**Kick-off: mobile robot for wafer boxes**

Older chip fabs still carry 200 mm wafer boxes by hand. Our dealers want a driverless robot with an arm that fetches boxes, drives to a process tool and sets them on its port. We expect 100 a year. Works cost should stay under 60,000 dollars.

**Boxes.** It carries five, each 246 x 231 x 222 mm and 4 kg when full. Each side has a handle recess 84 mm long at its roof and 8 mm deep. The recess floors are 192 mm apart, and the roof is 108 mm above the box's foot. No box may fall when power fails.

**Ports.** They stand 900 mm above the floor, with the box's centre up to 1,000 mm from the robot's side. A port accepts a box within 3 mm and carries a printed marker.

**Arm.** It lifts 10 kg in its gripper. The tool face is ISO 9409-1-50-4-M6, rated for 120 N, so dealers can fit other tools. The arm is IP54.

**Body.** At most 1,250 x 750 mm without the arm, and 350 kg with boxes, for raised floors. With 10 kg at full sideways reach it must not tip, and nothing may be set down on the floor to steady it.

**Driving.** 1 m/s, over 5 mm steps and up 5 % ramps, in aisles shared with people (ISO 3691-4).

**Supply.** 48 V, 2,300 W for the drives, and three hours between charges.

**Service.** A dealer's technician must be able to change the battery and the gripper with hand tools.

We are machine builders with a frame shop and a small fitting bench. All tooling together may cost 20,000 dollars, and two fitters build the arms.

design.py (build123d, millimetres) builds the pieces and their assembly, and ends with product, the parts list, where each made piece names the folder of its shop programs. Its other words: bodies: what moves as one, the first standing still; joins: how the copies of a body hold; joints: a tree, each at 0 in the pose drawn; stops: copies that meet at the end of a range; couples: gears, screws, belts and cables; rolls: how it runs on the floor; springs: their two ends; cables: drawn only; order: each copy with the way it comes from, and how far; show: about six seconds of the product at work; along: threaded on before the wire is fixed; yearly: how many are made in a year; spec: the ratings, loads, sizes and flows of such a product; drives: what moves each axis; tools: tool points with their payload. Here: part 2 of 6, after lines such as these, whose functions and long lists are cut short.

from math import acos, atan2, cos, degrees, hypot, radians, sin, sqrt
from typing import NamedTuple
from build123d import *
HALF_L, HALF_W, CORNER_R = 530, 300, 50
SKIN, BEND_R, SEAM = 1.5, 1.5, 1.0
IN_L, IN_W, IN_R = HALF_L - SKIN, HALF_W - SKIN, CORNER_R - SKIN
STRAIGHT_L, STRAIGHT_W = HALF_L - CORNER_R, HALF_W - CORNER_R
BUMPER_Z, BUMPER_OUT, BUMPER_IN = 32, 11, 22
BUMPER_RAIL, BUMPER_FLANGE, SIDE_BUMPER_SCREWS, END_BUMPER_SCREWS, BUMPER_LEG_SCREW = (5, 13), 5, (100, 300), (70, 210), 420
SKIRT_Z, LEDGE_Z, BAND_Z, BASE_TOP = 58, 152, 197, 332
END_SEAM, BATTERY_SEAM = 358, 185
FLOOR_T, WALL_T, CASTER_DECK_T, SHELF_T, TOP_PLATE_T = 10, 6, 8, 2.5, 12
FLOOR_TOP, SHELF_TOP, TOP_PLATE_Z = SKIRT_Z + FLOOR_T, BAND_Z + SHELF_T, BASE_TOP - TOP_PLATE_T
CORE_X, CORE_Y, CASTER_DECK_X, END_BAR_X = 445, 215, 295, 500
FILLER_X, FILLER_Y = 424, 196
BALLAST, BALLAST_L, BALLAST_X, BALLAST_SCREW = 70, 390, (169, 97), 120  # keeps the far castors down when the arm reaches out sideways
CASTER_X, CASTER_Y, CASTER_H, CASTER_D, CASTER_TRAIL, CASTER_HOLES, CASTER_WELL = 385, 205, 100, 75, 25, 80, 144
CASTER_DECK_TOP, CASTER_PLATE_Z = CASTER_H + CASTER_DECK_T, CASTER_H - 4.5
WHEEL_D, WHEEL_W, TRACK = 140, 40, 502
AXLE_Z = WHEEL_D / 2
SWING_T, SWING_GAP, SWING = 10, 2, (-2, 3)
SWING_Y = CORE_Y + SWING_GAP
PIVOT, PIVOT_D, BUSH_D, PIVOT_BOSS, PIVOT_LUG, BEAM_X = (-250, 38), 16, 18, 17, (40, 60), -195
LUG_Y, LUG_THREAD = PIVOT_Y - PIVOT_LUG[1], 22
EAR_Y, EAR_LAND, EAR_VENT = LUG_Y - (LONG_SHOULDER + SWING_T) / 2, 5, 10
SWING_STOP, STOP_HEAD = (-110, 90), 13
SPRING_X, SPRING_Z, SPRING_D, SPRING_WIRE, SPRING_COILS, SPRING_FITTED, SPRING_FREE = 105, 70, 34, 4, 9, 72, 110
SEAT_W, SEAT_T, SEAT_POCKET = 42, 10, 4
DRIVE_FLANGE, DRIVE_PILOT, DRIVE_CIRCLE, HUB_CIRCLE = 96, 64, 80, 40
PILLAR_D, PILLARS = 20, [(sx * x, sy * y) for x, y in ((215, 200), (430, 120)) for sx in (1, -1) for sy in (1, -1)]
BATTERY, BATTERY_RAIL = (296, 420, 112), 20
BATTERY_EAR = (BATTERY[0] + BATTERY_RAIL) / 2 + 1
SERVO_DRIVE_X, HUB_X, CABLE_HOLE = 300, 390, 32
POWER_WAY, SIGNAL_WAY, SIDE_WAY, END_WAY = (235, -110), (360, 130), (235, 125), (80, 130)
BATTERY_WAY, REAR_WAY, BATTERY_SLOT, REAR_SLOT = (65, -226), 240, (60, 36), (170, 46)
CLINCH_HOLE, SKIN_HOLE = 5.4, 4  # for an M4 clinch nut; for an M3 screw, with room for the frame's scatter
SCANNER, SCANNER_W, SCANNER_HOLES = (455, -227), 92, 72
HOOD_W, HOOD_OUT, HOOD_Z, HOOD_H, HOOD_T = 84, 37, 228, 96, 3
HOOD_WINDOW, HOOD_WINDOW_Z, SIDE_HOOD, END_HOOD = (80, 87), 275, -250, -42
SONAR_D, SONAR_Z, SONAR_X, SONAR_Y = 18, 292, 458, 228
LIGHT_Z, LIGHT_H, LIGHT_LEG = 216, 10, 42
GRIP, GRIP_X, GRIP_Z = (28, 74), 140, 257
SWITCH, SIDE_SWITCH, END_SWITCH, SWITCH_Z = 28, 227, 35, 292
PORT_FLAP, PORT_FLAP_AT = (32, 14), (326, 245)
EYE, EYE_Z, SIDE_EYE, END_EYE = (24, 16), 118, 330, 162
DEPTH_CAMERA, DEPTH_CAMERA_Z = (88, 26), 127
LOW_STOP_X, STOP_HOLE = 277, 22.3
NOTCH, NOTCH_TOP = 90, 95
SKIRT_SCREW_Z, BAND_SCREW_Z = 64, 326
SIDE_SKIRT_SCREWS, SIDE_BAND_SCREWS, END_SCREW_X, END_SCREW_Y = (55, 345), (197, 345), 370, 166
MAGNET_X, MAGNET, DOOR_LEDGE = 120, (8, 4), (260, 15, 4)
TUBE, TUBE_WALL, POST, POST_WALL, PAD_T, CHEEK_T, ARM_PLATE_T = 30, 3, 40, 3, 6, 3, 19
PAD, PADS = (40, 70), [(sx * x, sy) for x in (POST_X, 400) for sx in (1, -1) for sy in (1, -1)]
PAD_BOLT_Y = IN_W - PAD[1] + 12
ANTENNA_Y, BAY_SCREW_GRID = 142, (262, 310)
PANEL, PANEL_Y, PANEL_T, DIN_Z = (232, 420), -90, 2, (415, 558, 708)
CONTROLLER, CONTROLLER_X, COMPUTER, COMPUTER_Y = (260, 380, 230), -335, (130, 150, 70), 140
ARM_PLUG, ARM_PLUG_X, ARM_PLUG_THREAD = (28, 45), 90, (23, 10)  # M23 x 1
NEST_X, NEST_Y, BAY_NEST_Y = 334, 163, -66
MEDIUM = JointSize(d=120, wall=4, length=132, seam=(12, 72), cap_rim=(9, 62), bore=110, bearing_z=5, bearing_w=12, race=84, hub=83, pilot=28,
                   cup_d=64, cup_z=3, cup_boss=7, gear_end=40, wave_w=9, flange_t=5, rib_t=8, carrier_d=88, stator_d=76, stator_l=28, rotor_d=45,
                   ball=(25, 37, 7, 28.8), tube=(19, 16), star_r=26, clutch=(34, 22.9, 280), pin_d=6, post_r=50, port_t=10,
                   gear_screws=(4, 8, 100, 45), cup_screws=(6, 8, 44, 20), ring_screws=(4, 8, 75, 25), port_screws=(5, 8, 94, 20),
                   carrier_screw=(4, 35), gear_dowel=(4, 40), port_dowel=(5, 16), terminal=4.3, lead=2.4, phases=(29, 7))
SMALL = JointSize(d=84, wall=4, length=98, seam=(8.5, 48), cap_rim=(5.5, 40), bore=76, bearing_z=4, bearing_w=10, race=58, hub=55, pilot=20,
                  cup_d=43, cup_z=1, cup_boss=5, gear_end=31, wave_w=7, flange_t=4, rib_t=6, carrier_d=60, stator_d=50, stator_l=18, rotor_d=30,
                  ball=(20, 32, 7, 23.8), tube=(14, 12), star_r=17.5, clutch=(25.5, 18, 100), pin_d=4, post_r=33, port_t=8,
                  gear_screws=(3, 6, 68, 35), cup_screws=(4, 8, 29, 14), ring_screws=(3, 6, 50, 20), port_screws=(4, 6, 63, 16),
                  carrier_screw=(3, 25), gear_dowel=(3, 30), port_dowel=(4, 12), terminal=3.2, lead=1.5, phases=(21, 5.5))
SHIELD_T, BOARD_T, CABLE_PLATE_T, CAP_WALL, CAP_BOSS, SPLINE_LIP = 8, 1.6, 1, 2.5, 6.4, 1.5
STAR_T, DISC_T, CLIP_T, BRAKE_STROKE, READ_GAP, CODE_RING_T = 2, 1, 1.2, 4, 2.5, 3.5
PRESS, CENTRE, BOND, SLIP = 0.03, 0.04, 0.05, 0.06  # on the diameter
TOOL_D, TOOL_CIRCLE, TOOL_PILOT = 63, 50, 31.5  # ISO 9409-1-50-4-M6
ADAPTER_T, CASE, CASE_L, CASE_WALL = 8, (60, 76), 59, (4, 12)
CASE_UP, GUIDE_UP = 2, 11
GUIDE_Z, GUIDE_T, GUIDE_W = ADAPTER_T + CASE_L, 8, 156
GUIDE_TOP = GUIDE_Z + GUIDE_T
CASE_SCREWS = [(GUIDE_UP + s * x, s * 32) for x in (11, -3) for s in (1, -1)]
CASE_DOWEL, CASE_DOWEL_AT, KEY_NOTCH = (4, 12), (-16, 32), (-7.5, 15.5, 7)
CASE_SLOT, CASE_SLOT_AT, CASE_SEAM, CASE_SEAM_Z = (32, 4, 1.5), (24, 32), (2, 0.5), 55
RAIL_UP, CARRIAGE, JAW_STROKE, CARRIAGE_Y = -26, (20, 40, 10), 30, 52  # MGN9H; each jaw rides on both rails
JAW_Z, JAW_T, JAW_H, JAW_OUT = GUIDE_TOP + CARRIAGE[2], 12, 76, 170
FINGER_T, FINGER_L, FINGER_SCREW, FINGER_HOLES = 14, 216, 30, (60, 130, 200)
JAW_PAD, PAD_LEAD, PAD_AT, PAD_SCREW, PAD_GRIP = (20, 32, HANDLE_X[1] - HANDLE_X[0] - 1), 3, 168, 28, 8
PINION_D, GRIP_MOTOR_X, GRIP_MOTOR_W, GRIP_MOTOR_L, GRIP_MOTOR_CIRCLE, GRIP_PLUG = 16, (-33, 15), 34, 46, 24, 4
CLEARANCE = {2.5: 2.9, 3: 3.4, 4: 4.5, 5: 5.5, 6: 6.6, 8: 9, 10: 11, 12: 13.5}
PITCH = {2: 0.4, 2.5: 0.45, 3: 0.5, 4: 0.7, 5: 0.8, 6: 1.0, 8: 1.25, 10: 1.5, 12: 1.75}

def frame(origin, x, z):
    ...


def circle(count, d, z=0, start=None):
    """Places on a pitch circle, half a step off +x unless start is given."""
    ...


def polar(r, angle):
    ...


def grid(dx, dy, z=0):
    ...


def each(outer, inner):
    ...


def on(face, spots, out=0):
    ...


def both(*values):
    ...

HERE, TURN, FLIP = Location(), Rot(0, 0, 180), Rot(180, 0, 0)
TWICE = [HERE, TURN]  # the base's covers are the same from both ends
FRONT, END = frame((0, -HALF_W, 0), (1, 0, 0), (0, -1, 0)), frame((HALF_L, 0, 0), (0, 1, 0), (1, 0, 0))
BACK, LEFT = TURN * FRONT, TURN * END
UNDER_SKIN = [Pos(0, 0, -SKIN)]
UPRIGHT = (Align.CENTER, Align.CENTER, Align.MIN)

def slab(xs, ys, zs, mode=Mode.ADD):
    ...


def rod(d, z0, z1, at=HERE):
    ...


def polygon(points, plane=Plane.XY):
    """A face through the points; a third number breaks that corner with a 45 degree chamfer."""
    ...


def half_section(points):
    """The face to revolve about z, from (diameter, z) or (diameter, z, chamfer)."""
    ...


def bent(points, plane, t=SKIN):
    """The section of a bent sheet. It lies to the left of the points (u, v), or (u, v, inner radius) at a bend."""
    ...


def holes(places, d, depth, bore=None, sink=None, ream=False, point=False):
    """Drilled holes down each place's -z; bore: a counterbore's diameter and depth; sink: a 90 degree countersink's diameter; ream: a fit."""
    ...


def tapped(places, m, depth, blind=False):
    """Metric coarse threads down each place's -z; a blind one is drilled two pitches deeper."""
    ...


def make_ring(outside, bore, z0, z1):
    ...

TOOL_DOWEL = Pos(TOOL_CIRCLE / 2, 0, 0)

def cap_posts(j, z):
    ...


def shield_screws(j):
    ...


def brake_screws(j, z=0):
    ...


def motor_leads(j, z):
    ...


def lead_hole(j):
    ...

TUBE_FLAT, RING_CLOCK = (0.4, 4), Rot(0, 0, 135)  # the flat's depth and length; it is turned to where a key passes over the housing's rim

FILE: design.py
WASHER_ROOM = 0.7


def make_wave_washer(j):
    z = j.rear_ball + j.ball[2]
    return make_ring(j.ball[1] - 0.4, j.ball[1] - 5, z, z + WASHER_ROOM)


def make_shield(j):
    """Carries the rear bearing, the brake and, on four ears, the board."""
    with BuildPart() as shield:
        disc, ear = j.carrier_d / 2 + 0.5, 3.8
        lean = degrees(acos((disc - ear) / j.post_r))
        with BuildSketch(Plane.XY.offset(j.shield_z)):
            with BuildLine():
                for angle in range(45, 360, 90):
                    tip = [polar(j.post_r, angle) + polar(ear, angle + a) for a in (-lean, 0, lean)]
                    Line(polar(disc, angle - lean), tip[0])
                    ThreePointArc(*tip)
                    Line(tip[2], polar(disc, angle + lean))
                    ThreePointArc(*(polar(disc, angle + a) for a in (lean, 45, 90 - lean)))
            make_face()
        extrude(amount=SHIELD_T)
        add(rod(j.stator_d - SLIP, j.rear_ball, j.shield_z))
        add(rod(j.ball[1] + 0.02, j.rear_ball, j.rear_ball + j.ball[2] + WASHER_ROOM), mode=Mode.SUBTRACT)
        add(rod(j.ball[1] - 4, j.rear_ball, j.shield_top), mode=Mode.SUBTRACT)
        holes(shield_screws(j), CLEARANCE[2.5], SHIELD_T)
        tapped(cap_posts(j, j.shield_top), 3, SHIELD_T)
        tapped(brake_screws(j), 2.5, 5.7, blind=True)
        holes(motor_leads(j, j.shield_top), j.lead + 1, SHIELD_T + 2)
    return shield.part


# The brake: without power a pin drops between the spokes of a star. The star is held only by friction, between two discs that a spring clamps,
# so a running joint slips to a stop. It slips at 3.5, 2 and 0.55 N m, or 420, 240 and 65 N m at the joint: above the load, within what the gear bears.
# J1 holds no load up; its softer spring slips at 0.84 N m, or 100 N m at the joint.
def make_brake_star(j):
    with BuildPart() as star:
        with BuildSketch(Plane.XY.offset(j.star_z)):
            Circle(j.star_r - 4.5)
            for angle in (30, 90, 150):
                RectangleRounded(2 * j.star_r - 0.5, 5, 1, rotation=angle)
            Circle(j.shaft_end / 2 + 0.15, mode=Mode.SUBTRACT)
        extrude(amount=STAR_T)
    return star.part


def make_friction_disc(j):
    with BuildPart() as disc:
        with BuildSketch():
            Circle(j.clutch[0] / 2)
            Circle(j.shaft_end / 2 + 0.15, mode=Mode.SUBTRACT)
            with PolarLocations(j.shaft_flat + 0.1, 2):
                Rectangle(1, j.shaft_end / 2, align=(Align.MIN, Align.CENTER))
        extrude(amount=DISC_T)
    return disc.part


def clutch_spring_span(j):
    return j.rear_ball + j.ball[2], j.star_z - DISC_T


def make_clutch_spring(j):
    """Stands on the rear bearing's inner ring, so its force stays in the shaft."""
    return make_ring(j.ball[3], j.ball[0] + 0.4, *clutch_spring_span(j))


def make_circlip(j):
    with BuildPart() as clip:
        add(make_ring(j.clutch[1] + 5.4, j.clutch[1], j.clip_z, j.clip_z + CLIP_T))
        slab((0, j.d), (-1.5, 1.5), (0, j.length), Mode.SUBTRACT)
    return clip.part


def brake_axis(j):
    return frame((-j.star_r - 1, 0, j.pin_z), (0, 0, 1), (1, 0, 0))


PIN_GUIDE, SOLENOID, SOLENOID_EAR = 11.5, (16, 14), 3


def make_brake_pin(j):
    """Drawn with power on: it is pulled back from the star."""
    with BuildPart() as pin:
        add(rod(j.pin_d, -PIN_GUIDE, 0.5, brake_axis(j)))
    return pin.part


def make_brake_solenoid(j):
    with BuildPart() as solenoid:
        z = j.shield_top
        slab((-j.star_r - 1, -j.star_r - 1 - SOLENOID[0]), both(SOLENOID[1] / 2), (z, z + j.pin_d + 4.5))
        slab((-j.star_r - 4.5, -j.star_r - 10.5), (-13, 13), (z, z + SOLENOID_EAR))
        add(rod(j.pin_d + SLIP, -PIN_GUIDE, 0, brake_axis(j)), mode=Mode.SUBTRACT)
        holes(brake_screws(j, SOLENOID_EAR), CLEARANCE[2.5], SOLENOID_EAR)
    return solenoid.part


PLUG_W, SOCKET_H = 5, 5


def plug_span(j, inset=0):
    y, pitch = j.phases
    return (-2 * pitch - PLUG_W / 2 + inset, pitch + PLUG_W / 2 - inset), (y - PLUG_W / 2 + inset, y + PLUG_W / 2 - inset)


def make_lead_plug(j):
    """The crimped ends of the motor's and the brake's leads click into it; the board plugs on from above."""
    with BuildPart() as plug:
        slab(*plug_span(j), (j.shield_top, j.board_z - SOCKET_H))
        slab(*plug_span(j, 0.9), (j.board_z - SOCKET_H, j.board_z - 1.5))
    return plug.part


def make_lead_socket(j):
    with BuildPart() as socket:
        slab(*plug_span(j), (j.board_z - SOCKET_H, j.board_z))
        slab(*plug_span(j, 0.8), (j.board_z - SOCKET_H, j.board_z - 1.4), Mode.SUBTRACT)
    return socket.part


def make_rotor_code_ring(j):
    """Slips on, so that no press loads the rotor's bearings, and is bonded flush with the shaft's end with retaining compound."""
    return make_ring(j.shaft_end + 11, j.shaft_end, j.clip_z + CLIP_T + 0.1, j.shaft_top)


CODE_SCREW, CODE_LIP, GUARD_T = (2, 8), 0.5, 1


def code_screw(j):
    return frame((j.tube[0] / 2 - TUBE_FLAT[0] + CODE_SCREW[1], 0, j.tube_end - CODE_RING_T / 2), (0, 0, 1), (1, 0, 0))


def make_output_code_ring(j):
    """Its steel hub stops on the tube's end, and a set screw holds it on the tube's flat."""
    (outside, bore), rim, z0, z1 = j.tube, j.shaft_end + 11, j.tube_end - CODE_RING_T, j.tube_end
    with BuildPart() as ring:
        revolve(half_section([(outside + CENTRE, z0, 0.3), (rim, z0), (rim, z1), (outside + 3, z1), (outside + 3, z1 + CODE_LIP), (bore + 0.5, z1 + CODE_LIP), (bore + 0.5, z1),
                              (outside + CENTRE, z1)]), Axis.Z)
        tapped([code_screw(j) * Pos(0, 0, 1)], CODE_SCREW[0], CODE_SCREW[1] + 1)
    return ring.part


def make_mouth_guard(j):
    """Keeps the cables off the tube's edge and the code ring."""
    (outside, bore), top = j.tube, j.tube_end + CODE_LIP
    with BuildPart() as guard:
        revolve(half_section([(bore - 1, top - 4), (bore + PRESS, top - 4), (bore + PRESS, top), (outside + 3, top), (outside + 3, top + GUARD_T), (bore - 1, top + GUARD_T, 0.6)]), Axis.Z)
    return guard.part


def make_tube_bearing(j):
    """In the board, so that the code ring runs true to its read heads."""
    bore, seat = j.tube[0] + SLIP, board_outline(j)[2] - BOND
    with BuildPart() as bush:
        revolve(half_section([(bore, j.board_z - 0.4, 0.3), (seat, j.board_z - 0.4), (seat, j.board_top), (seat + 2, j.board_top), (seat + 2, j.board_top + 1), (bore, j.board_top + 1)]), Axis.Z)
    return bush.part


def make_read_head():
    with BuildPart() as head:
        Box(5, 6, 2, align=UPRIGHT)
    return head.part


def read_heads(j):
    """One for the rotor, and an opposite pair for the output, which cancels the ring's run-out."""
    r = j.shaft_end / 2 + 3.5
    return [Pos(-r, 0, j.board_z) * FLIP, Pos(-r, 0, j.board_top), Pos(r, 0, j.board_top)]


def board_outline(j):
    """Radius, the flat that lets the cable past, and the centre hole."""
    return j.post_r + 4, j.carrier_d / 2 + 0.5, j.tube[0] + 3


def supply_terminals(j):
    """+48 V and 0 V: the lugs that come and go share a screw, so the next joints' current doesn't cross the board. The elbow's third feeds the wrist through a fuse."""
    x = board_outline(j)[1] - 8
    return [(x, -9), (x, 9)] + [(x - 11, -9)] * (j is MEDIUM)


def bus_sockets(j):
    """Toward the tube, and toward the limb."""
    x = supply_terminals(j)[0][0]
    return [(x - 3.5, 0), (x + 1.5, 0)]


TOOL_SOCKETS = [(x, -22) for x in both(7)]  # on the small board, for gripper and camera


def make_drive_board(j):
    r, flat, hole = board_outline(j)
    with BuildPart() as board:
        with BuildSketch():
            Circle(r)
            with Locations((flat, 0)):
                Rectangle(r, 2 * r, align=(Align.MIN, Align.CENTER), mode=Mode.SUBTRACT)
            Circle(hole / 2, mode=Mode.SUBTRACT)
            with Locations(cap_posts(j, 0)):
                Circle(1.6, mode=Mode.SUBTRACT)
            with Locations(supply_terminals(j)):
                Circle(j.terminal / 2, mode=Mode.SUBTRACT)
            with Locations(motor_leads(j, 0)):
                Circle(lead_hole(j) / 2, mode=Mode.SUBTRACT)
        extrude(amount=BOARD_T)
    return board.part


def post_length(j, length):
    return round(length - CAP_BOSS - CABLE_PLATE_T - j.board_top, 1)


STUD_L, STANDOFF_THREAD, TERMINAL_WAY = 4, 5, 33


def make_standoff(length):
    """Hexagonal, M3, with a stud below and a thread above."""
    with BuildPart() as standoff:
        with BuildSketch():
            RegularPolygon(2.5, 6, major_radius=False)
        extrude(amount=length)
        add(rod(3, -STUD_L - BOARD_T, 0))
        tapped([Pos(0, 0, length)], 3, STANDOFF_THREAD)
    return standoff.part


def make_cable_plate(j):
    """A ring with two tongues that the cables are tied to."""
    with BuildPart() as plate:
        with BuildSketch():
            Circle(j.post_r + 4)
            Circle(j.post_r - 4, mode=Mode.SUBTRACT)
            with Locations((j.post_r * 0.8, 0)):
                Rectangle(j.post_r, j.d, align=(Align.MIN, Align.CENTER), mode=Mode.SUBTRACT)
            Rectangle(j.d, TERMINAL_WAY, align=(Align.MIN, Align.CENTER), mode=Mode.SUBTRACT)
            with PolarLocations(j.post_r - 6, 2, 90):
                RectangleRounded(10, 8, 2)
                Rectangle(2, 4, mode=Mode.SUBTRACT)
            with Locations(cap_posts(j, 0)):
                Circle(CLEARANCE[3] / 2, mode=Mode.SUBTRACT)
        extrude(amount=CABLE_PLATE_T)
    return plate.part


# ================================================================ gripper
def case_screws(z):
    return [Pos(x, y, z) for x, y in CASE_SCREWS]


def case_dowels(z):
    return [Pos(CASE_DOWEL_AT[0], y, z) for y in both(CASE_DOWEL_AT[1])]


CASE_SIDES = [frame((CASE_UP, s * CASE[1] / 2, 0), (0, 0, 1), (0, s, 0)) for s in (1, -1)]


def make_adapter():
    with BuildPart() as adapter:
        with BuildSketch():
            with Locations((CASE_UP, 0)):
                RectangleRounded(CASE[0] + 4, CASE[1] + 2, 4)
        extrude(amount=ADAPTER_T)
        add(rod(TOOL_PILOT - SLIP, -4, 0))  # ISO 9409-1-50-4-M6
        holes(circle(4, TOOL_CIRCLE, ADAPTER_T), CLEARANCE[6], ADAPTER_T)
        holes([TOOL_DOWEL * Pos(0, 0, ADAPTER_T)], 6, ADAPTER_T, ream=True)
        holes([Pos(0, 0, ADAPTER_T)], SMALL.tube[0], ADAPTER_T + 4)
        tapped(case_screws(ADAPTER_T), 4, ADAPTER_T)
        holes(case_dowels(ADAPTER_T), CASE_DOWEL[0], ADAPTER_T, ream=True)
    return adapter.part


def make_gripper_case(sides=CASE_SIDES):
    with BuildPart() as case:
        with BuildSketch(Plane.XY.offset(ADAPTER_T)):
            with Locations((CASE_UP, 0)):
                RectangleRounded(*CASE, 4)
                RectangleRounded(CASE[0] - 2 * CASE_WALL[0], CASE[1] - 2 * CASE_WALL[1], 8.5, mode=Mode.SUBTRACT)
        extrude(amount=CASE_L)
        holes(case_screws(GUIDE_Z), CLEARANCE[4], CASE_L)
        holes(case_dowels(GUIDE_Z) + each(case_dowels(ADAPTER_T), [FLIP]), CASE_DOWEL[0], CASE_DOWEL[1] / 2 + 1, ream=True, point=True)
        for side in sides:
            with BuildSketch(Plane(side)):
                with Locations([(CASE_SLOT_AT[1], v) for v in both(CASE_SLOT_AT[0])]):
                    SlotOverall(*CASE_SLOT[:2])
            extrude(amount=-CASE_SLOT[2], mode=Mode.SUBTRACT)
            with BuildSketch(Plane(side)):
                with Locations((CASE_SEAM_Z, 0)):
                    Rectangle(CASE_SEAM[0], CASE[0])
            extrude(amount=-CASE_SEAM[1], mode=Mode.SUBTRACT)
    return case.part


RAIL_SPAN = (-CARRIAGE_Y - CARRIAGE[1] / 2, CARRIAGE_Y + CARRIAGE[1] / 2)
GUIDE_RAIL_L = RAIL_SPAN[1] - RAIL_SPAN[0] - 1  # a sawn rail ends short of both lugs
GUIDE_RAIL_SCREWS = [Pos(RAIL_UP, y, GUIDE_Z + 4.5) * FLIP for y in both(20, 60)]
CARRIAGES = [HERE, Pos(-2 * RAIL_UP, 0, 0)]
CARRIAGE_HOLES = each([Pos(RAIL_UP, CARRIAGE_Y, JAW_Z)], grid(15, 16))
CARRIAGE_SCREWS, CARRIAGE_SCREW_SINK = each(each(CARRIAGES, CARRIAGE_HOLES), [Pos(0, 0, JAW_T)]), 4.5
RACK_SCREWS = [Pos(-PINION_D / 2 - 3.75, y, JAW_Z + JAW_T) for y in (CARRIAGE_Y - 15, CARRIAGE_Y + 1)]
FINGER_Y = JAW_OUT - FINGER_T / 2
FINGER_SCREWS = [Pos(x, FINGER_Y, JAW_Z) * FLIP for x in both(FINGER_SCREW)]
FINGER_OUTSIDE = frame((0, JAW_OUT, JAW_Z + JAW_T), (0, 0, 1), (0, 1, 0))


def make_guide_plate():
    """Carries motor and rails."""
    with BuildPart() as plate:
        with BuildSketch(Plane.XY.offset(GUIDE_Z)):
            RectangleRounded(JAW_H, GUIDE_W, 3)
        extrude(amount=GUIDE_T)
        for side in (1, -1):
            for y, way in zip(RAIL_SPAN, (-1, 1)):
                slab((side * (RAIL_UP - 8), side * (RAIL_UP + 8)), (side * (y + way * 0.05), side * (y + way * 4)), (GUIDE_TOP, GUIDE_TOP + 6))
        holes([Pos(x - GUIDE_UP, y, GUIDE_TOP) for x, y in CASE_SCREWS], CLEARANCE[4], GUIDE_T, bore=(8, 4.5))
        holes(each([Pos(-GUIDE_UP, 0)], case_dowels(GUIDE_TOP)), CASE_DOWEL[0], GUIDE_T, ream=True)
        holes([Pos(0, 0, GUIDE_TOP)], 17, GUIDE_T, ream=True)
        holes(circle(4, GRIP_MOTOR_CIRCLE, GUIDE_TOP), CLEARANCE[3], GUIDE_T, bore=(6, 3.5))
        holes(each(TWICE, [p * Pos(0, 0, 4.5) for p in GUIDE_RAIL_SCREWS]), CLEARANCE[4], GUIDE_T, bore=(8, 4.5))
    return plate.part


def make_grip_motor():
    rear = GUIDE_Z - GRIP_MOTOR_L
    with BuildPart() as motor:
        slab(GRIP_MOTOR_X, both(GRIP_MOTOR_W / 2), (rear, GUIDE_Z))
        fillet(motor.edges().filter_by(Axis.Z), 3)
        slab((-GUIDE_UP - 3, -GUIDE_UP + 3), (-6, 6), (rear - GRIP_PLUG, rear))  # its keyed plug
        add(rod(17 - SLIP, GUIDE_Z, GUIDE_Z + 3))
        add(rod(6.08, GUIDE_Z - 15, GUIDE_Z + 3), mode=Mode.SUBTRACT)
        tapped(circle(4, GRIP_MOTOR_CIRCLE, GUIDE_Z), 3, 7)
    return motor.part


def make_grip_shaft():
    with BuildPart() as shaft:
        add(rod(6, GUIDE_Z - 14.95, JAW_Z - 1))
        slab((-3, 3), (2.5, 3), (GUIDE_TOP, JAW_Z), Mode.SUBTRACT)
    return shaft.part


PINION_SCREW = frame((0, 6.5, (GUIDE_TOP + JAW_Z) / 2), (0, 0, 1), (0, 1, 0))  # below the teeth's roots


def make_pinion():
    with BuildPart() as pinion:
        add(make_ring(PINION_D - 0.2, 6.02, GUIDE_TOP + 1, JAW_Z - 1))
        slab((-2, 2), (2.52, 3.1), (GUIDE_TOP + 1, JAW_Z - 1))  # the bore's flat
        tapped([PINION_SCREW * Pos(0, 0, 2)], 3, 7)
    return pinion.part


def make_set_screw(m, length):
    with BuildPart() as screw:
        revolve(half_section([(0, -length), (m, -length, m / 10), (m, 0), (0, 0)]), Axis.Z)
        with BuildSketch():
            RegularPolygon(m / 4, 6, major_radius=False)
        extrude(amount=-0.6 * m, mode=Mode.SUBTRACT)
    return screw.part


def make_rack():
    with BuildPart() as rack:
        xs = (-PINION_D / 2, -PINION_D / 2 - 7.5)
        slab(xs, (-6, CARRIAGE_Y + 6), (GUIDE_TOP + 1, JAW_Z - 0.5))
        slab(xs, (CARRIAGE_Y - 20, CARRIAGE_Y + 6), (JAW_Z - 0.5, JAW_Z))
        tapped([p * Pos(0, 0, -JAW_T) for p in RACK_SCREWS], 3, 9)
    return rack.part


def make_guide_rail():
    with BuildPart() as rail:
        slab((RAIL_UP - 4.5, RAIL_UP + 4.5), both(GUIDE_RAIL_L / 2), (GUIDE_TOP, GUIDE_TOP + 6.5))
        for x in both(4.5):
            slab((RAIL_UP + x - 1, RAIL_UP + x + 1), both(GUIDE_RAIL_L / 2), (GUIDE_TOP + 3, GUIDE_TOP + 5), Mode.SUBTRACT)
        tapped([p * Pos(0, 0, 4.5 - GUIDE_T) for p in GUIDE_RAIL_SCREWS], 4, 6.5)
    return rail.part


def make_carriage():
    with BuildPart() as carriage:
        ys = (CARRIAGE_Y - CARRIAGE[1] / 2, CARRIAGE_Y + CARRIAGE[1] / 2)
        slab((RAIL_UP - CARRIAGE[0] / 2, RAIL_UP + CARRIAGE[0] / 2), ys, (GUIDE_TOP + 2, JAW_Z))
        slab((RAIL_UP - 4.54, RAIL_UP + 4.54), ys, (GUIDE_TOP, GUIDE_TOP + 6.54), Mode.SUBTRACT)
        for side in (1, -1):
            slab((RAIL_UP + side * 3.54, RAIL_UP + side * 4.6), ys, (GUIDE_TOP + 3.04, GUIDE_TOP + 4.96))
        tapped(CARRIAGE_HOLES, 3, 3.3)
    return carriage.part


def make_jaw_arm():
    """The two arms meet when the jaws are shut. When they are open, a notch lets a key at the case's screws, and the gripper comes off in one."""
    with BuildPart() as arm:
        with BuildSketch(Plane.XY.offset(JAW_Z)) as plan:
            with Locations((0, JAW_STROKE)):
                Rectangle(JAW_H, JAW_OUT - JAW_STROKE, align=(Align.CENTER, Align.MIN))
            fillet([v for v in plan.vertices() if v.Y < JAW_OUT - 1], 5.5)
            with Locations((sum(KEY_NOTCH[:2]) / 2, JAW_STROKE)):
                RectangleRounded(KEY_NOTCH[1] - KEY_NOTCH[0], 2 * KEY_NOTCH[2], 3.5, mode=Mode.SUBTRACT)
            with Locations([(0, y) for y in (141, 106)]):
                Circle(12.5, mode=Mode.SUBTRACT)
        extrude(amount=JAW_T)
        with BuildSketch(Plane.XY.offset(JAW_Z)):
            with Locations((0, 72)):
                Circle(11)
        extrude(amount=5, mode=Mode.SUBTRACT)
        holes(CARRIAGE_SCREWS, CLEARANCE[3], JAW_T, bore=(6, CARRIAGE_SCREW_SINK))
        holes(RACK_SCREWS, CLEARANCE[3], JAW_T, bore=(6, 3.5))
        holes(FINGER_SCREWS, CLEARANCE[5], JAW_T, bore=(9.5, 5.5))
        tapped([Pos(26, y, JAW_Z) * FLIP for y in (80, 128)], 4, JAW_T)  # spare
    return arm.part

def make_finger():
    with BuildPart() as finger:
        with BuildSketch(Plane(FINGER_OUTSIDE)) as plan:
            Rectangle(FINGER_L, JAW_H, align=(Align.MIN, Align.CENTER))
            fillet(plan.vertices().group_by(Axis.X)[-1], 6)
            with Locations((166, 0)):
                RectangleRounded(13, 44, 3.5, mode=Mode.SUBTRACT)
        extrude(amount=-FINGER_T)
        with BuildSketch(Plane(FINGER_OUTSIDE)):
            with Locations([(62, v) for v in both(16)]):
                RectangleRounded(64, 16, 3.5)
            with Locations((196, 0)):
                RectangleRounded(16, 34, 3.5)
        extrude(amount=-5, mode=Mode.SUBTRACT)
        tapped([p * Pos(0, 0, -JAW_T) for p in FINGER_SCREWS], 5, 12, blind=True)
        tapped(on(FINGER_OUTSIDE, [(PAD_AT + u, 0) for u in both(PAD_SCREW)]), 4, FINGER_T)
        tapped(on(FINGER_OUTSIDE, [(u, v) for u in FINGER_HOLES for v in both(JAW_H / 2 - 10)]), 4, FINGER_T)  # for other boxes' pads
        tapped(on(FINGER_OUTSIDE, [(132, v) for v in (8, 17)] + [(180, v) for v in (-5, 5)]), 3, FINGER_T)
    return finger.part


def make_jaw_pad(lead=PAD_LEAD):
    """Fills the length of the box's handle recess, so the box can't slide along the jaws."""
    high, thick, long = JAW_PAD
    with BuildPart() as pad:
        with BuildSketch():
            RectangleRounded(long, high, 2)
        extrude(amount=thick)
        if lead:
            extrude(polygon([(-long / 2, 0), (long / 2, 0), (long / 2, thick, lead), (-long / 2, thick, lead)], Plane.XZ), high, both=True, mode=Mode.INTERSECT)
        holes([Pos(u, 0, thick) for u in both(PAD_SCREW)], CLEARANCE[4], thick, bore=(8, thick - PAD_GRIP))
    return pad.part


# ================================================================ chassis
def plate_outline(z):
    with BuildSketch(Plane.XY.offset(z)) as outline:
        RectangleRounded(2 * IN_L, 2 * IN_W, IN_R)
    return outline.sketch


def end_screws(z):
    return [FRONT * Pos(END_SCREW_X, z), BACK * Pos(-END_SCREW_X, z), *on(END, [(y, z) for y in both(END_SCREW_Y)])]


SKIRT_SCREWS = on(FRONT, [(x, SKIRT_SCREW_Z) for x in both(*SIDE_SKIRT_SCREWS)]) + end_screws(SKIRT_SCREW_Z)
BAND_SCREWS = on(FRONT, [(x, BAND_SCREW_Z) for x in both(*SIDE_BAND_SCREWS)]) + end_screws(BAND_SCREW_Z)
CASTERS = [Pos(sx * CASTER_X, sy * CASTER_Y, 0) for sx in (1, -1) for sy in (1, -1)]
SCANNER_AT = Pos(*SCANNER, CASTER_DECK_TOP) * Rot(0, 0, 45)
CHARGER_SCREWS = [Pos(x, -IN_W + 13, SKIRT_Z) * FLIP for x in both(NOTCH / 2 - 9)]
BUMPER_SCREW_IN = (BUMPER_IN + BUMPER_RAIL[1]) / 2
SIDE_BUMPER_HOLES = [Pos(x, BUMPER_SCREW_IN - HALF_W, SKIRT_Z) * FLIP for x in both(*SIDE_BUMPER_SCREWS)]
END_BUMPER_HOLES = [Pos(x, s * y, SKIRT_Z) * FLIP for x, y in [(BUMPER_LEG_SCREW, HALF_W - BUMPER_SCREW_IN)] + [(HALF_L - BUMPER_SCREW_IN, y) for y in END_BUMPER_SCREWS] for s in (1, -1)]
BUMPER_HOLES = each(TWICE, SIDE_BUMPER_HOLES + END_BUMPER_HOLES)
BALLAST_SCREWS = [Pos(x, y, SKIRT_Z) * FLIP for x in both(*BALLAST_X) for y in both(BALLAST_SCREW)]
SWING_PLANES, EAR_PLANES = ([frame((0, y, 0), (1, 0, 0), (0, -1, 0)) for y in (-inner, inner + SWING_T)] for inner in (SWING_Y, EAR_Y))
SIDES = [frame((0, 0, 0), (-s, 0, 0), (0, s, 0)) for s in (-1, 1)]  # z points outward


def side_spot(x, z, out):
    """The same x and z on both sides, out from the middle."""
    return [side * Pos(-s * x, z, out) for side, s in zip(SIDES, (-1, 1))]


def make_floor_plate():
    with BuildPart() as plate:
        extrude(plate_outline(SKIRT_Z), FLOOR_T)
        with BuildSketch(Plane.XY.offset(SKIRT_Z)):
            with Locations(CASTERS):
                Circle(CASTER_WELL / 2)
            Rectangle(DRIVE_FLANGE + 10, TRACK)
            with PolarLocations(402, 2):
                RectangleRounded(160, 220, 25)
            with Locations([(-10, y) for y in both(CORE_Y + 30)]):
                RectangleRounded(330, 60, 6)
        extrude(amount=FLOOR_T, mode=Mode.SUBTRACT)
        tapped(each(each(TWICE, SKIRT_SCREWS), UNDER_SKIN), 3, 8, blind=True)
        holes(each(TWICE, CHARGER_SCREWS), CLEARANCE[4], FLOOR_T, sink=9)
        tapped(BUMPER_HOLES, 4, FLOOR_T)
        holes(BALLAST_SCREWS, CLEARANCE[8], FLOOR_T)
    return plate.part


def make_ballast_bar():
    """Lies on the floor plate and is screwed to it from below."""
    with BuildPart() as bar:
        Box(BALLAST, BALLAST_L, BALLAST, align=UPRIGHT)
        tapped([Pos(0, y, 0) * FLIP for y in both(BALLAST_SCREW)], 8, 18, blind=True)
    return bar.part


def make_side_wall():
    x0, x1, gate = -FILLER_X, SCANNER[0] - 72, DRIVE_FLANGE / 2 + 5
    with BuildPart() as wall:
        with BuildSketch(Plane.XZ.offset(CORE_Y)):
            add(polygon([(x0, BAND_Z), (x0, CASTER_DECK_TOP), (-CASTER_DECK_X, CASTER_DECK_TOP), (-CASTER_DECK_X, FLOOR_TOP), (-gate, FLOOR_TOP), (-gate, 132, 15), (gate, 132, 15),
                         (gate, FLOOR_TOP), (CASTER_DECK_X, FLOOR_TOP), (CASTER_DECK_X, CASTER_DECK_TOP), (x1, CASTER_DECK_TOP), (x1, BAND_Z)]))
            with Locations([(x, SIDE_WAY[1]) for x in both(SIDE_WAY[0])]):
                Circle(CABLE_HOLE / 2, mode=Mode.SUBTRACT)
        extrude(amount=-WALL_T)
        outside = SIDES[0] * Pos(0, 0, CORE_Y)
        holes(on(outside, [(x, SWING_STOP[1]) for x in both(SWING_STOP[0])]), 8.1, WALL_T)
    return wall.part


def make_flat_bar(length, height, thick):
    with BuildPart() as bar:
        with BuildSketch():
            Rectangle(length, height, align=(Align.CENTER, Align.MIN))
        extrude(amount=thick)
    return bar.part


def across(x, y, z):
    return frame((x, y, z), (0, 1, 0), (1, 0, 0))


CROSS_WALL, END_BAR = (2 * IN_W - 24, CASTER_H - FLOOR_TOP, WALL_T), (240, CASTER_H - FLOOR_TOP, WALL_T)
END_WALL_SPAN = (SCANNER[1] + 72, FILLER_Y)


def make_end_wall():
    with BuildPart() as wall:
        with BuildSketch():
            with Locations((END_WALL_SPAN[0], CASTER_DECK_TOP)):
                Rectangle(END_WALL_SPAN[1] - END_WALL_SPAN[0], BAND_Z - CASTER_DECK_TOP, align=Align.MIN)
            with Locations(END_WAY):
                Circle(CABLE_HOLE / 2, mode=Mode.SUBTRACT)
        extrude(amount=WALL_T)
    return wall.part


def make_cable_bush(t):
    """Snaps into a sheet of that thickness."""
    d = CABLE_HOLE - 0.2
    with BuildPart() as bush:
        revolve(half_section([(d - 3, 1.5, 0.5), (d + 5, 1.5), (d + 5, 0), (d, 0), (d, -t - 0.1), (d + 1.2, -t - 0.1), (d - 1, -t - 3), (d - 3, -t - 3)]), Axis.Z)
    return bush.part


def make_caster_deck():
    with BuildPart() as deck:
        with BuildSketch(Plane.XY.offset(CASTER_H)) as plan:
            with Locations((CASTER_DECK_X, 0)):
                Rectangle(IN_L - 6 - CASTER_DECK_X, 2 * IN_W - 12, align=(Align.MIN, Align.CENTER))
            fillet(plan.vertices().group_by(Axis.X)[-1], IN_R - 6)
            with Locations((372, 0)):
                RectangleRounded(100, 270, 25, mode=Mode.SUBTRACT)
        extrude(amount=CASTER_DECK_T)
        tapped(each(CASTERS[:2], grid(CASTER_HOLES, CASTER_HOLES, CASTER_DECK_TOP)), 8, CASTER_DECK_T)
        tapped(each([SCANNER_AT], grid(SCANNER_HOLES, SCANNER_HOLES)), 5, CASTER_DECK_T)
    return deck.part


def lugs(size, z=0):
    """The two screws of a small case, one beyond each end."""
    return [Pos(0, y, z) for y in both(size[1] / 2 + 7)]


HOOD_SENSORS = each(TWICE, [FRONT * Pos(SIDE_HOOD, 0), END * Pos(END_HOOD, 0)])
HOOD_SENSOR_SCREWS = [Pos(x, SHELF_TOP + 3, -52) * Rot(-90, 0, 0) for x in both(24)]
SERVO_DRIVES = each(TWICE, [Pos(SERVO_DRIVE_X, 0, SHELF_TOP)])
SERVO_DRIVE, HUB, IMU, IMU_AT = (80, 130, 45), (56, 160, 30), (40, 40, 20), Pos(SERVO_DRIVE_X, 135, SHELF_TOP)
HUBS = each(TWICE, [Pos(HUB_X, 0, SHELF_TOP)])
SHELF_LUGS = (each(SERVO_DRIVES, lugs(SERVO_DRIVE)) + each(HUBS, lugs(HUB)) + each([IMU_AT], lugs(IMU))
              + each(each(HOOD_SENSORS, HOOD_SENSOR_SCREWS), [Pos(0, 0, -3)]))


def make_shelf():
    with BuildPart() as shelf:
        extrude(plate_outline(BAND_Z), SHELF_T)
        with BuildSketch(Plane.XY.offset(BAND_Z)):
            with PolarLocations(0, 2):
                with Locations(Pos(*SCANNER) * Rot(0, 0, 45)):
                    RectangleRounded(SCANNER_W + 2, SCANNER_W + 2, 12)
                with Locations(POWER_WAY, SIGNAL_WAY):
                    Circle(CABLE_HOLE / 2)
            RectangleRounded(BATTERY[0] - 80, BATTERY[1] - 90, 25)  # air for the battery
        extrude(amount=SHELF_T, mode=Mode.SUBTRACT)
        holes(SHELF_LUGS, CLINCH_HOLE, SHELF_T)
    return shelf.part


PILLAR_H = TOP_PLATE_Z - SHELF_TOP


def make_pillar():
    with BuildPart() as pillar:
        Cylinder(PILLAR_D / 2, PILLAR_H, align=UPRIGHT)
        tapped([Pos(0, 0, PILLAR_H)], 8, 16, blind=True)
    return pillar.part


def make_battery_rail():
    with BuildPart() as rail:
        Box(BATTERY_RAIL, BATTERY[1], BATTERY_RAIL)
        tapped([SIDES[0] * Pos(0, 0, BATTERY[1] / 2)], 6, 14, blind=True)
    return rail.part


PAD_BOLTS = [Pos(x, sy * PAD_BOLT_Y, BASE_TOP) for x, sy in PADS]
PANEL_SCREWS = [Pos(x, PANEL_Y - 22, BASE_TOP) for x in both(70)]
CONTROLLER_AT, COMPUTER_AT = Pos(CONTROLLER_X, 0, BASE_TOP), Pos(0, COMPUTER_Y, BASE_TOP) * Rot(0, 0, 90)
CONTROLLER_SCREWS = grid(CONTROLLER[0] - 60, CONTROLLER[1] + 16)
ARM_PLUG_AT = CONTROLLER_AT * Pos(ARM_PLUG_X, 0, CONTROLLER[2])
BAY_POSTS = each([Pos(NEST_X, BAY_NEST_Y, BASE_TOP)], grid(*BAY_SCREW_GRID))
MAGNETS = each(TWICE, on(FRONT, [(x, BAND_SCREW_Z) for x in both(MAGNET_X)], -SKIN))


def make_top_plate():
    with BuildPart() as plate:
        extrude(plate_outline(TOP_PLATE_Z), TOP_PLATE_T)
        with BuildSketch(Plane.XY.offset(TOP_PLATE_Z)):
            with Locations(BATTERY_WAY):
                RectangleRounded(*BATTERY_SLOT, 12)
            with Locations((0, REAR_WAY)):
                RectangleRounded(*REAR_SLOT, 12)
            with Locations((SERVO_DRIVE_X + 20, 0), (CONTROLLER_X + 20, 0)):
                RectangleRounded(170, 330, 25)  # over the drives
            RectangleRounded(200, 130, 25)
        extrude(amount=TOP_PLATE_T, mode=Mode.SUBTRACT)
        holes([Pos(x, y, BASE_TOP) for x, y in PILLARS], CLEARANCE[8], TOP_PLATE_T, sink=18)
        tapped(PAD_BOLTS, 8, TOP_PLATE_T)
        tapped(PANEL_SCREWS + each([CONTROLLER_AT], CONTROLLER_SCREWS), 6, TOP_PLATE_T)
        tapped(each([COMPUTER_AT], lugs(COMPUTER)), 4, TOP_PLATE_T)
        tapped(BAY_POSTS, 3, TOP_PLATE_T)
        tapped(each(each(TWICE, BAND_SCREWS), UNDER_SKIN), 3, 8, blind=True)
        holes(MAGNETS, MAGNET[0] + 0.1, MAGNET[1], point=True)
    return plate.part


def make_edge_trim(slot):
    """Lines a cable way in the top plate."""
    with BuildPart() as trim:
        for grow, z, high, mode in ((3, 0, 1, Mode.ADD), (-0.1, -TOP_PLATE_T, TOP_PLATE_T, Mode.ADD), (-1.5, -TOP_PLATE_T, TOP_PLATE_T + 1, Mode.SUBTRACT)):
            with BuildSketch(Plane.XY.offset(z)):
                RectangleRounded(slot[0] + 2 * grow, slot[1] + 2 * grow, 12 + grow)
            extrude(amount=high, mode=mode)
    return trim.part


def make_swing_arm():
    (px, pz), (sx, sz), tail, top = PIVOT, SWING_STOP, SPRING_Z + SEAT_POCKET - SEAT_T, AXLE_Z + 42
    reach, angle, play = hypot(sx - px, sz - pz), degrees(atan2(sz - pz, sx - px)), degrees(0.4 / hypot(sx - px, sz - pz))
    with BuildPart() as arm:
        with BuildSketch():
            add(polygon([(px, pz - PIVOT_BOSS), (20, pz - PIVOT_BOSS), (SPRING_X + SEAT_W / 2, tail - 22, 5), (SPRING_X + SEAT_W / 2, tail), (SPRING_X - SEAT_W / 2 - 2, tail),
                         (20, top), (sx - 18, top, 5), (BEAM_X + TUBE, pz + TUBE / 2), (px, pz + TUBE / 2)]))
            with Locations(PIVOT):
                Circle(PIVOT_BOSS)
            with Locations((0, AXLE_Z)):
                Circle(DRIVE_FLANGE / 2 + 2)
                Circle(DRIVE_PILOT / 2 + 0.2, mode=Mode.SUBTRACT)
            ends = [Vector(PIVOT) + polar(reach, angle + a) for a in (SWING[0] + play, SWING[1] - play)]
            SlotCenterPoint((ends[0] + ends[1]) / 2, ends[1], STOP_HEAD + 1, mode=Mode.SUBTRACT)
        extrude(amount=SWING_T)
        holes([Pos(*PIVOT, SWING_T)], BUSH_D, SWING_T, ream=True)
        holes(each([Pos(0, AXLE_Z, SWING_T)], circle(4, DRIVE_CIRCLE)), CLEARANCE[6], SWING_T)
    return arm.part


def make_swing_ear():
    """Closes the beam's inner end, and carries the fork's second bush in line with the arm's."""
    (px, pz), front = PIVOT, BEAM_X + TUBE / 2 + EAR_LAND
    with BuildPart() as ear:
        with BuildSketch():
            add(polygon([(px, pz - PIVOT_BOSS), (front, pz - PIVOT_BOSS), (front, pz + TUBE / 2), (px, pz + TUBE / 2)]))
            with Locations(PIVOT):
                Circle(PIVOT_BOSS)
            with Locations((BEAM_X, pz)):
                Circle(EAR_VENT / 2, mode=Mode.SUBTRACT)  # vents the beam
        extrude(amount=SWING_T)
        holes([Pos(*PIVOT, SWING_T)], BUSH_D, SWING_T, ream=True)
    return ear.part


SWING_BEAM = dict(x0=EAR_Y + SWING_T, x1=SWING_Y)
LUG_SPAN = (-PIVOT_BOSS - 1, SKIRT_Z - PIVOT[1])


def make_pivot_lug():
    """Hangs under the floor plate, welded along its front and rear; z points outward along the pivot. One bore keeps both threads in line."""
    wide, thick = PIVOT_LUG
    with BuildPart() as lug:
        slab(both(wide / 2), LUG_SPAN, (-thick, 0))
        holes([HERE], 12 - PITCH[12], thick)
        tapped([HERE, Pos(0, 0, -thick) * FLIP], 12, LUG_THREAD, blind=True)
    return lug.part


def make_spring_seat():
    with BuildPart() as seat:
        Box(SEAT_W, SEAT_W, SEAT_T, align=UPRIGHT)
        add(rod(SPRING_D + 3, SEAT_T - SEAT_POCKET, SEAT_T), mode=Mode.SUBTRACT)
    return seat.part


def make_spring():
    return make_ring(SPRING_D, SPRING_D - 2 * SPRING_WIRE, 0, SPRING_FITTED)


def make_pivot_bush():
    """Pressed into its swing arm or ear with retaining compound: the arm's takes its wheel's side load both ways."""
    with BuildPart() as bush:
        revolve(half_section([(PIVOT_D + 0.02, -0.95), (24, -0.95), (24, 0), (BUSH_D + 0.04, 0), (BUSH_D + 0.04, SWING_T + 1), (PIVOT_D + 0.02, SWING_T + 1)]), Axis.Z)
    return bush.part


def make_pivot_screw(length):
    with BuildPart() as screw:
        shoulder = length + 0.1  # ISO 7379 shoulders are 0 to 0.25 over their length
        revolve(half_section([(0, -18), (12, -18, 1), (12, 0), (PIVOT_D - 0.03, 0), (PIVOT_D - 0.03, shoulder), (24, shoulder), (24, shoulder + 11, 1), (0, shoulder + 11)]), Axis.Z)
        with BuildSketch(Plane.XY.offset(shoulder + 11)):
            RegularPolygon(4, 6, major_radius=False)
        extrude(amount=-6, mode=Mode.SUBTRACT)
    return screw.part


HUB_Z = TRACK / 2 - SWING_Y - 4  # from the drive's flange to the wheel's web


def make_wheel_drive():
    """Servo motor with encoder and brake on its planetary gear, z outward from the flange."""
    with BuildPart() as drive:
        revolve(half_section([(0, -70), (72, -70, 2), (72, -9), (DRIVE_FLANGE, -9), (DRIVE_FLANGE, 0), (DRIVE_PILOT, 0), (DRIVE_PILOT, 20, 1), (40.08, 20), (40.08, -20), (0, -20)]), Axis.Z)
        with BuildSketch(Plane.XY.offset(-70)):
            RectangleRounded(60, 60, 7)
        extrude(amount=-105)
        add(rod(56, -175, -196))
        slab((-10, 10), (30, 42), (-170, -145))  # socket
        tapped(circle(4, DRIVE_CIRCLE), 6, 9)
    return drive.part


def make_drive_output():
    with BuildPart() as output:
        revolve(half_section([(0, -19.95), (40, -19.95), (40, 20.05), (56, 20.05), (56, HUB_Z), (20 - SLIP, HUB_Z), (20 - SLIP, HUB_Z + 5, 0.5), (0, HUB_Z + 5)]), Axis.Z)
        tapped(circle(4, HUB_CIRCLE, HUB_Z), 6, 9.5)
    return output.part


def make_wheel():
    with BuildPart() as wheel:
        z0, z1, rim = HUB_Z + 4 - WHEEL_W / 2, HUB_Z + 4 + WHEEL_W / 2, WHEEL_D - 34
        revolve(half_section([(20, HUB_Z), (rim, HUB_Z), (rim, z0), (WHEEL_D, z0, 3), (WHEEL_D, z1, 3), (rim, z1), (rim, HUB_Z + 8), (20, HUB_Z + 8)]), Axis.Z)
        holes(circle(4, HUB_CIRCLE, HUB_Z + 8), CLEARANCE[6], 8)
    return wheel.part


CASTER_AXLE = frame((-CASTER_TRAIL, 0, CASTER_D / 2), (1, 0, 0), (0, -1, 0))


def make_caster_plate():
    with BuildPart() as plate:
        with BuildSketch(Plane.XY.offset(CASTER_PLATE_Z)):
            RectangleRounded(CASTER_HOLES + 20, CASTER_HOLES + 20, 10)
        extrude(amount=CASTER_H - CASTER_PLATE_Z)
        revolve(half_section([(0, CASTER_PLATE_Z), (56, CASTER_PLATE_Z), (56, CASTER_H - 12), (16, CASTER_H - 12), (16, CASTER_H - 20.1), (26, CASTER_H - 20.1), (26, CASTER_H - 23), (0, CASTER_H - 23)]), Axis.Z)
        holes(grid(CASTER_HOLES, CASTER_HOLES, CASTER_H), CLEARANCE[8], CASTER_H - CASTER_PLATE_Z)
    return plate.part


def make_caster_fork():
    with BuildPart() as fork:
        x, z, top = -CASTER_TRAIL, CASTER_D / 2, CASTER_H - 12.04
        extrude(polygon([(22, top), (22, top - 12), (x + 9, z - 11), (x - 11, z - 11), (x - 11, z + 8), (-22, top)], Plane.XZ), 20, both=True)
        slab((-60, 60), (-16.1, 16.1), (0, top - 8), Mode.SUBTRACT)
        add(rod(60, top - 8, top))
        add(rod(16.08, top - 9, top), mode=Mode.SUBTRACT)
        add(rod(12, -23, 23, CASTER_AXLE))
    return fork.part


def make_caster_wheel():
    with BuildPart() as wheel:
        revolve(half_section([(12.08, -16), (24, -16), (24, -14), (CASTER_D, -14, 3), (CASTER_D, 14, 3), (24, 14), (24, 16), (12.08, 16)]), Axis.Z)
    return wheel.part


BATTERY_SCREWS = [SIDES[0] * Pos(x, SHELF_TOP + BATTERY_RAIL / 2, BATTERY[1] / 2 + 3) for x in both(BATTERY_EAR)]


def make_battery():
    wide, long, high = BATTERY
    with BuildPart() as battery:
        slab((-wide / 2, wide / 2), (-long / 2, long / 2), (SHELF_TOP, SHELF_TOP + high))
        fillet(battery.edges().filter_by(Axis.Y), 5)
        slab((-BATTERY_EAR - 9, BATTERY_EAR + 9), (-long / 2 - 3, -long / 2), (SHELF_TOP + 1, SHELF_TOP + high))
        slab((-60, 60), (-long / 2 - 33, -long / 2 - 3), (SHELF_TOP + 50, SHELF_TOP + 62))  # handle
        slab((-50, 50), (-long / 2 - 24, -long / 2 - 3), (SHELF_TOP + 49, SHELF_TOP + 63), Mode.SUBTRACT)
        slab((BATTERY_WAY[0] - 20, BATTERY_WAY[0] + 20), (-long / 2 - 25, -long / 2 - 3), (SHELF_TOP + 75, SHELF_TOP + 95))  # socket
        holes(BATTERY_SCREWS, CLEARANCE[6], 3)
    return battery.part


def make_case(size):
    """A bought unit in a ribbed case, with a lug at each end."""
    wide, long, high = size
    with BuildPart() as case:
        Box(wide, long, high, align=UPRIGHT)
        with Locations([(wide * k / 8, 0, high) for k in range(-3, 4)]):
            Box(wide / 20, long, high / 4, mode=Mode.SUBTRACT)
        Box(min(wide, 40), long + 26, 3, align=UPRIGHT)
        holes(lugs(size, 3), CLEARANCE[4], 3)
    return case.part


def make_controller():
    wide, long, high = CONTROLLER
    with BuildPart() as controller:
        Box(wide, long, high, align=UPRIGHT)
        fillet(controller.edges().filter_by(Axis.Y).group_by(Axis.Z)[-1], 8)
        with Locations([(0, -long / 2, high * k / 12) for k in range(5, 11)]):
            Box(wide - 80, 4, 8, mode=Mode.SUBTRACT)
        Box(wide - 30, long + 32, 3, align=UPRIGHT)
        add(rod(ARM_PLUG_THREAD[0], 0, ARM_PLUG_THREAD[1], Pos(ARM_PLUG_X, 0, high)))  # the arm's socket
        holes(each(CONTROLLER_SCREWS, [Pos(0, 0, 3)]), CLEARANCE[6], 3)
    return controller.part


def make_arm_plug():
    (d, high), (thread, deep) = ARM_PLUG, ARM_PLUG_THREAD
    with BuildPart() as plug:
        revolve(half_section([(thread, 0), (d, 0, 1), (d, high / 2, 1), (d - 6, high / 2), (d - 6, high, 2), (0, high), (0, deep + 0.5), (thread, deep + 0.5)]), Axis.Z)
    return plug.part


# ================================================================ covers of the base
def screw_holes(places):
    """Cut with the outline."""
    add([rod(SKIN_HOLE, -SKIN, 0, p) for p in places], mode=Mode.SUBTRACT)


def end_wrap(z):
    x = END_SEAM + SEAM / 2
    return bent([(x, -HALF_W), (HALF_L, -HALF_W, IN_R), (HALF_L, HALF_W, IN_R), (x, HALF_W)], Plane.XY.offset(z))


def make_side_skirt():
    with BuildPart() as skirt:
        extrude(bent([(-CORE_Y - 0.3, LEDGE_Z), (-HALF_W, LEDGE_Z, BEND_R), (-HALF_W, SKIRT_Z)], Plane.YZ), END_SEAM - SEAM / 2, both=True)
        with BuildSketch(Plane(FRONT)):
            with Locations([(x, EYE_Z) for x in both(LOW_STOP_X)]):
                Circle(STOP_HOLE / 2)
            with Locations([(x, EYE_Z) for x in both(SIDE_EYE)]):
                RectangleRounded(*EYE, 1)
            with Locations((0, DEPTH_CAMERA_Z)):
                SlotOverall(*DEPTH_CAMERA)
            with Locations((0, NOTCH_TOP)):
                Rectangle(NOTCH, NOTCH_TOP, align=(Align.CENTER, Align.MAX))
        extrude(amount=-SKIN, mode=Mode.SUBTRACT)
        screw_holes(SKIRT_SCREWS[:4])
    return skirt.part


def make_end_skirt():
    with BuildPart() as skirt:
        extrude(end_wrap(SKIRT_Z), LEDGE_Z - SKIRT_Z, dir=(0, 0, 1))
        with BuildSketch(Plane(END)):
            with Locations([(y, EYE_Z) for y in both(END_EYE)]):
                RectangleRounded(*EYE, 1)
            with Locations((0, DEPTH_CAMERA_Z)):
                SlotOverall(*DEPTH_CAMERA)
        extrude(amount=-SKIN, mode=Mode.SUBTRACT)
        screw_holes(SKIRT_SCREWS[4:])
    return skirt.part


def make_end_ledge():
    """The floor of the scanner slot round one end."""
    x0 = END_SEAM + SEAM / 2
    with BuildPart() as ledge:
        extrude(plate_outline(LEDGE_Z - SKIN), SKIN)
        slab((-HALF_L, x0), (-HALF_W, HALF_W), (0, LEDGE_Z), Mode.SUBTRACT)
        slab((0, CORE_X + 0.3), (-CORE_Y - 0.3, CORE_Y + 0.3), (0, LEDGE_Z), Mode.SUBTRACT)
        with BuildSketch(Plane(SCANNER_AT)):
            RectangleRounded(SCANNER_W + 1, SCANNER_W + 1, 12)
        extrude(amount=LEDGE_Z, mode=Mode.SUBTRACT)
    return ledge.part


def make_corner_filler():
    """Closes the slot at the two corners that have no scanner."""
    with BuildPart() as filler:
        high = BAND_Z - LEDGE_Z - 0.5
        for inset, mode in ((0, Mode.ADD), (3, Mode.SUBTRACT)):
            for z, waist in ((0, 0), (high / 2, 5), (high, 0)):
                with BuildSketch(Plane.XY.offset(LEDGE_Z + z)) as plan:
                    x0, y0, x1, y1 = FILLER_X + 0.5 + inset, FILLER_Y + 0.5 + inset, HALF_L - 0.5 - waist - inset, HALF_W - 0.5 - waist - inset
                    with Locations((x0, y0)):
                        Rectangle(x1 - x0, y1 - y0, align=Align.MIN)
                    fillet(plan.vertices().sort_by_distance((HALF_L, HALF_W))[0], x1 - STRAIGHT_L)
            loft(mode=mode)
        slab((0, CORE_X + 0.5), (0, CORE_Y + 0.5), (0, BAND_Z), Mode.SUBTRACT)
    return filler.part


def hood_window(u):
    with Locations((u, HOOD_WINDOW_Z)):
        RectangleRounded(*HOOD_WINDOW, 8)


def make_end_band():
    with BuildPart() as band:
        extrude(end_wrap(BAND_Z), BASE_TOP - SEAM / 2 - BAND_Z, dir=(0, 0, 1))
        with BuildSketch(Plane(END)):
            hood_window(END_HOOD)
            with Locations((END_SWITCH, SWITCH_Z)):
                RectangleRounded(SWITCH, SWITCH, 1)
        extrude(amount=-SKIN, mode=Mode.SUBTRACT)
        add([rod(SONAR_D + 0.3, -SKIN, 0, p) for p in SONARS], mode=Mode.SUBTRACT)
        for s in (1, -1):
            slab((STRAIGHT_L - LIGHT_LEG, HALF_L + 1), (s * (STRAIGHT_W - LIGHT_LEG), s * (HALF_W + 1)), (LIGHT_Z - LIGHT_H / 2, LIGHT_Z + LIGHT_H / 2), Mode.SUBTRACT)
        screw_holes(BAND_SCREWS[4:])
    return band.part


SONARS = [FRONT * Pos(SONAR_X, SONAR_Z), BACK * Pos(-SONAR_X, SONAR_Z), *on(END, [(y, SONAR_Z) for y in both(SONAR_Y)])]


def band_panel(x0, x1):
    with BuildSketch(Plane(FRONT)) as panel:
        with Locations((x0 + SEAM / 2, BAND_Z)):
            Rectangle(x1 - x0 - SEAM, BASE_TOP - SEAM / 2 - BAND_Z, align=Align.MIN)
    return panel.sketch


def make_hood_panel():
    with BuildPart() as panel:
        extrude(band_panel(-END_SEAM, -BATTERY_SEAM), -SKIN)
        with BuildSketch(Plane(FRONT)):
            hood_window(SIDE_HOOD)
        extrude(amount=-SKIN, mode=Mode.SUBTRACT)
        screw_holes(BAND_SCREWS[1:4:2])
    return panel.part


def make_switch_panel():
    with BuildPart() as panel:
        extrude(band_panel(BATTERY_SEAM, END_SEAM), -SKIN)
        with BuildSketch(Plane(FRONT)):
            with Locations((SIDE_SWITCH, SWITCH_Z)):
                RectangleRounded(SWITCH, SWITCH, 1)
            with Locations(PORT_FLAP_AT):
                RectangleRounded(*PORT_FLAP, 1)
        extrude(amount=-SKIN, mode=Mode.SUBTRACT)
        screw_holes(BAND_SCREWS[0:4:2])
    return panel.part


def make_battery_door():
    with BuildPart() as door:
        extrude(band_panel(-BATTERY_SEAM, BATTERY_SEAM), -SKIN)
        with BuildSketch(Plane(FRONT)):
            with Locations([(x, GRIP_Z) for x in both(GRIP_X)]):
                RectangleRounded(GRIP[0] - 4, GRIP[1] - 4, 4)
        extrude(amount=-SKIN, mode=Mode.SUBTRACT)
    return door.part


LEDGE_MAGNETS = [Pos(x, 0, 0) for x in both(MAGNET_X)]


def make_door_ledge():
    """Lies on the shelf and carries the battery door's weight."""
    with BuildPart() as ledge:
        Box(*DOOR_LEDGE, align=UPRIGHT)
        holes(each(LEDGE_MAGNETS, [FLIP]), MAGNET[0] + 0.1, DOOR_LEDGE[2])
    return ledge.part


def make_hood():
    """Guards a scanner's head; z out of the band."""
    with BuildPart() as hood:
        extrude(bent([(HOOD_Z + HOOD_H, HOOD_OUT), (HOOD_Z, HOOD_OUT, HOOD_T), (HOOD_Z, 0)], Plane.YZ, HOOD_T), HOOD_W / 2, both=True)
        fillet(hood.edges().filter_by(Axis.Z).group_by(Axis.Y)[-1], HOOD_W / 2 - 2)
    return hood.part


def corner_strip(out, t, leg, high):
    """A strip round the corner at +x, -y, about the corner's centre; out: how far its face lies beyond the skin's."""
    r = CORNER_R + out
    return Solid.extrude(bent([(-leg, -r), (r, -r, r - t), (r, leg)], Plane.XY.offset(-high / 2), t), (0, 0, high))


LIGHTS = [Pos(sx * STRAIGHT_L, sy * STRAIGHT_W, LIGHT_Z) * Rot(0, 0, angle) for sx, sy, angle in ((1, -1, 0), (1, 1, 90), (-1, 1, 180), (-1, -1, 270))]


def make_light_lens():
    with BuildPart() as lens:
        add(corner_strip(-SKIN, 2, LIGHT_LEG + 4, LIGHT_H + 8))
        add(corner_strip(0, SKIN, LIGHT_LEG - 2, LIGHT_H - 0.6))
    return lens.part


def make_light_strip():
    with BuildPart() as strip:
        add(corner_strip(-SKIN - 2, 3, LIGHT_LEG, LIGHT_H))
    return strip.part


# The bumper is a safety edge: a hollow rubber profile that switches when it is pressed, with its foot in an aluminium rail.
BUMPER_MID = (BUMPER_Z + SKIRT_Z) / 2
SIDE_BUMPER_WAY = [(SEAM / 2 - END_SEAM, -HALF_W), (END_SEAM - SEAM / 2, -HALF_W)]
END_BUMPER_WAY = [(END_SEAM + SEAM / 2, -HALF_W), (HALF_L, -HALF_W), (HALF_L, HALF_W), (END_SEAM + SEAM / 2, HALF_W)]


def about_middle(half):
    """A section from its upper half, as (out of the skin, above the bumper's middle)."""
    return [(out, BUMPER_MID + up) for out, up in half] + [(out, BUMPER_MID - up) for out, up in half[::-1]]


def round_base(section, corners):
    """The section, drawn out along the base's outline."""
    path = FilletPolyline(*corners, radius=CORNER_R, mode=Mode.PRIVATE) if len(corners) > 2 else Line(*corners, mode=Mode.PRIVATE)
    return Solid.sweep(polygon([(-HALF_W - out, z) for out, z in section], Plane.YZ.offset(corners[0][0])), Wire(path.edges()))


def bumper_foot(play=0):
    front = -BUMPER_RAIL[0]
    return about_middle([(front, 4 - play), (front - 2, 4 - play), (front - 2, 7 - play), (front - 6 + play, 7 - play)])


def make_bumper(corners):
    high = SKIRT_Z - BUMPER_MID
    body = round_base(about_middle([(-BUMPER_RAIL[0], high), (1, high), (7, high - 3), (BUMPER_OUT, high - 10)]), corners)
    foot, chamber = round_base(bumper_foot(0.2), corners), round_base(about_middle([(-2, high - 3), (1, high - 3), (5.5, high - 5.5), (BUMPER_OUT - 2.5, high - 11)]), corners)
    with BuildPart() as bumper:
        add([body, foot])
        add(chamber, mode=Mode.SUBTRACT)
    return bumper.part


def make_bumper_rail(corners, screws):
    (front, back), low, flange = BUMPER_RAIL, BUMPER_Z + 4, SKIRT_Z - BUMPER_FLANGE
    body, slot = round_base([(-front, low), (-front, SKIRT_Z), (-BUMPER_IN, SKIRT_Z), (-BUMPER_IN, flange), (-back, flange), (-back, low)], corners), round_base(bumper_foot(), corners)
    with BuildPart() as rail:
        add(body)
        add(slot, mode=Mode.SUBTRACT)
        holes(each(screws, [Pos(0, 0, BUMPER_FLANGE)]), CLEARANCE[4], BUMPER_FLANGE)
    return rail.part
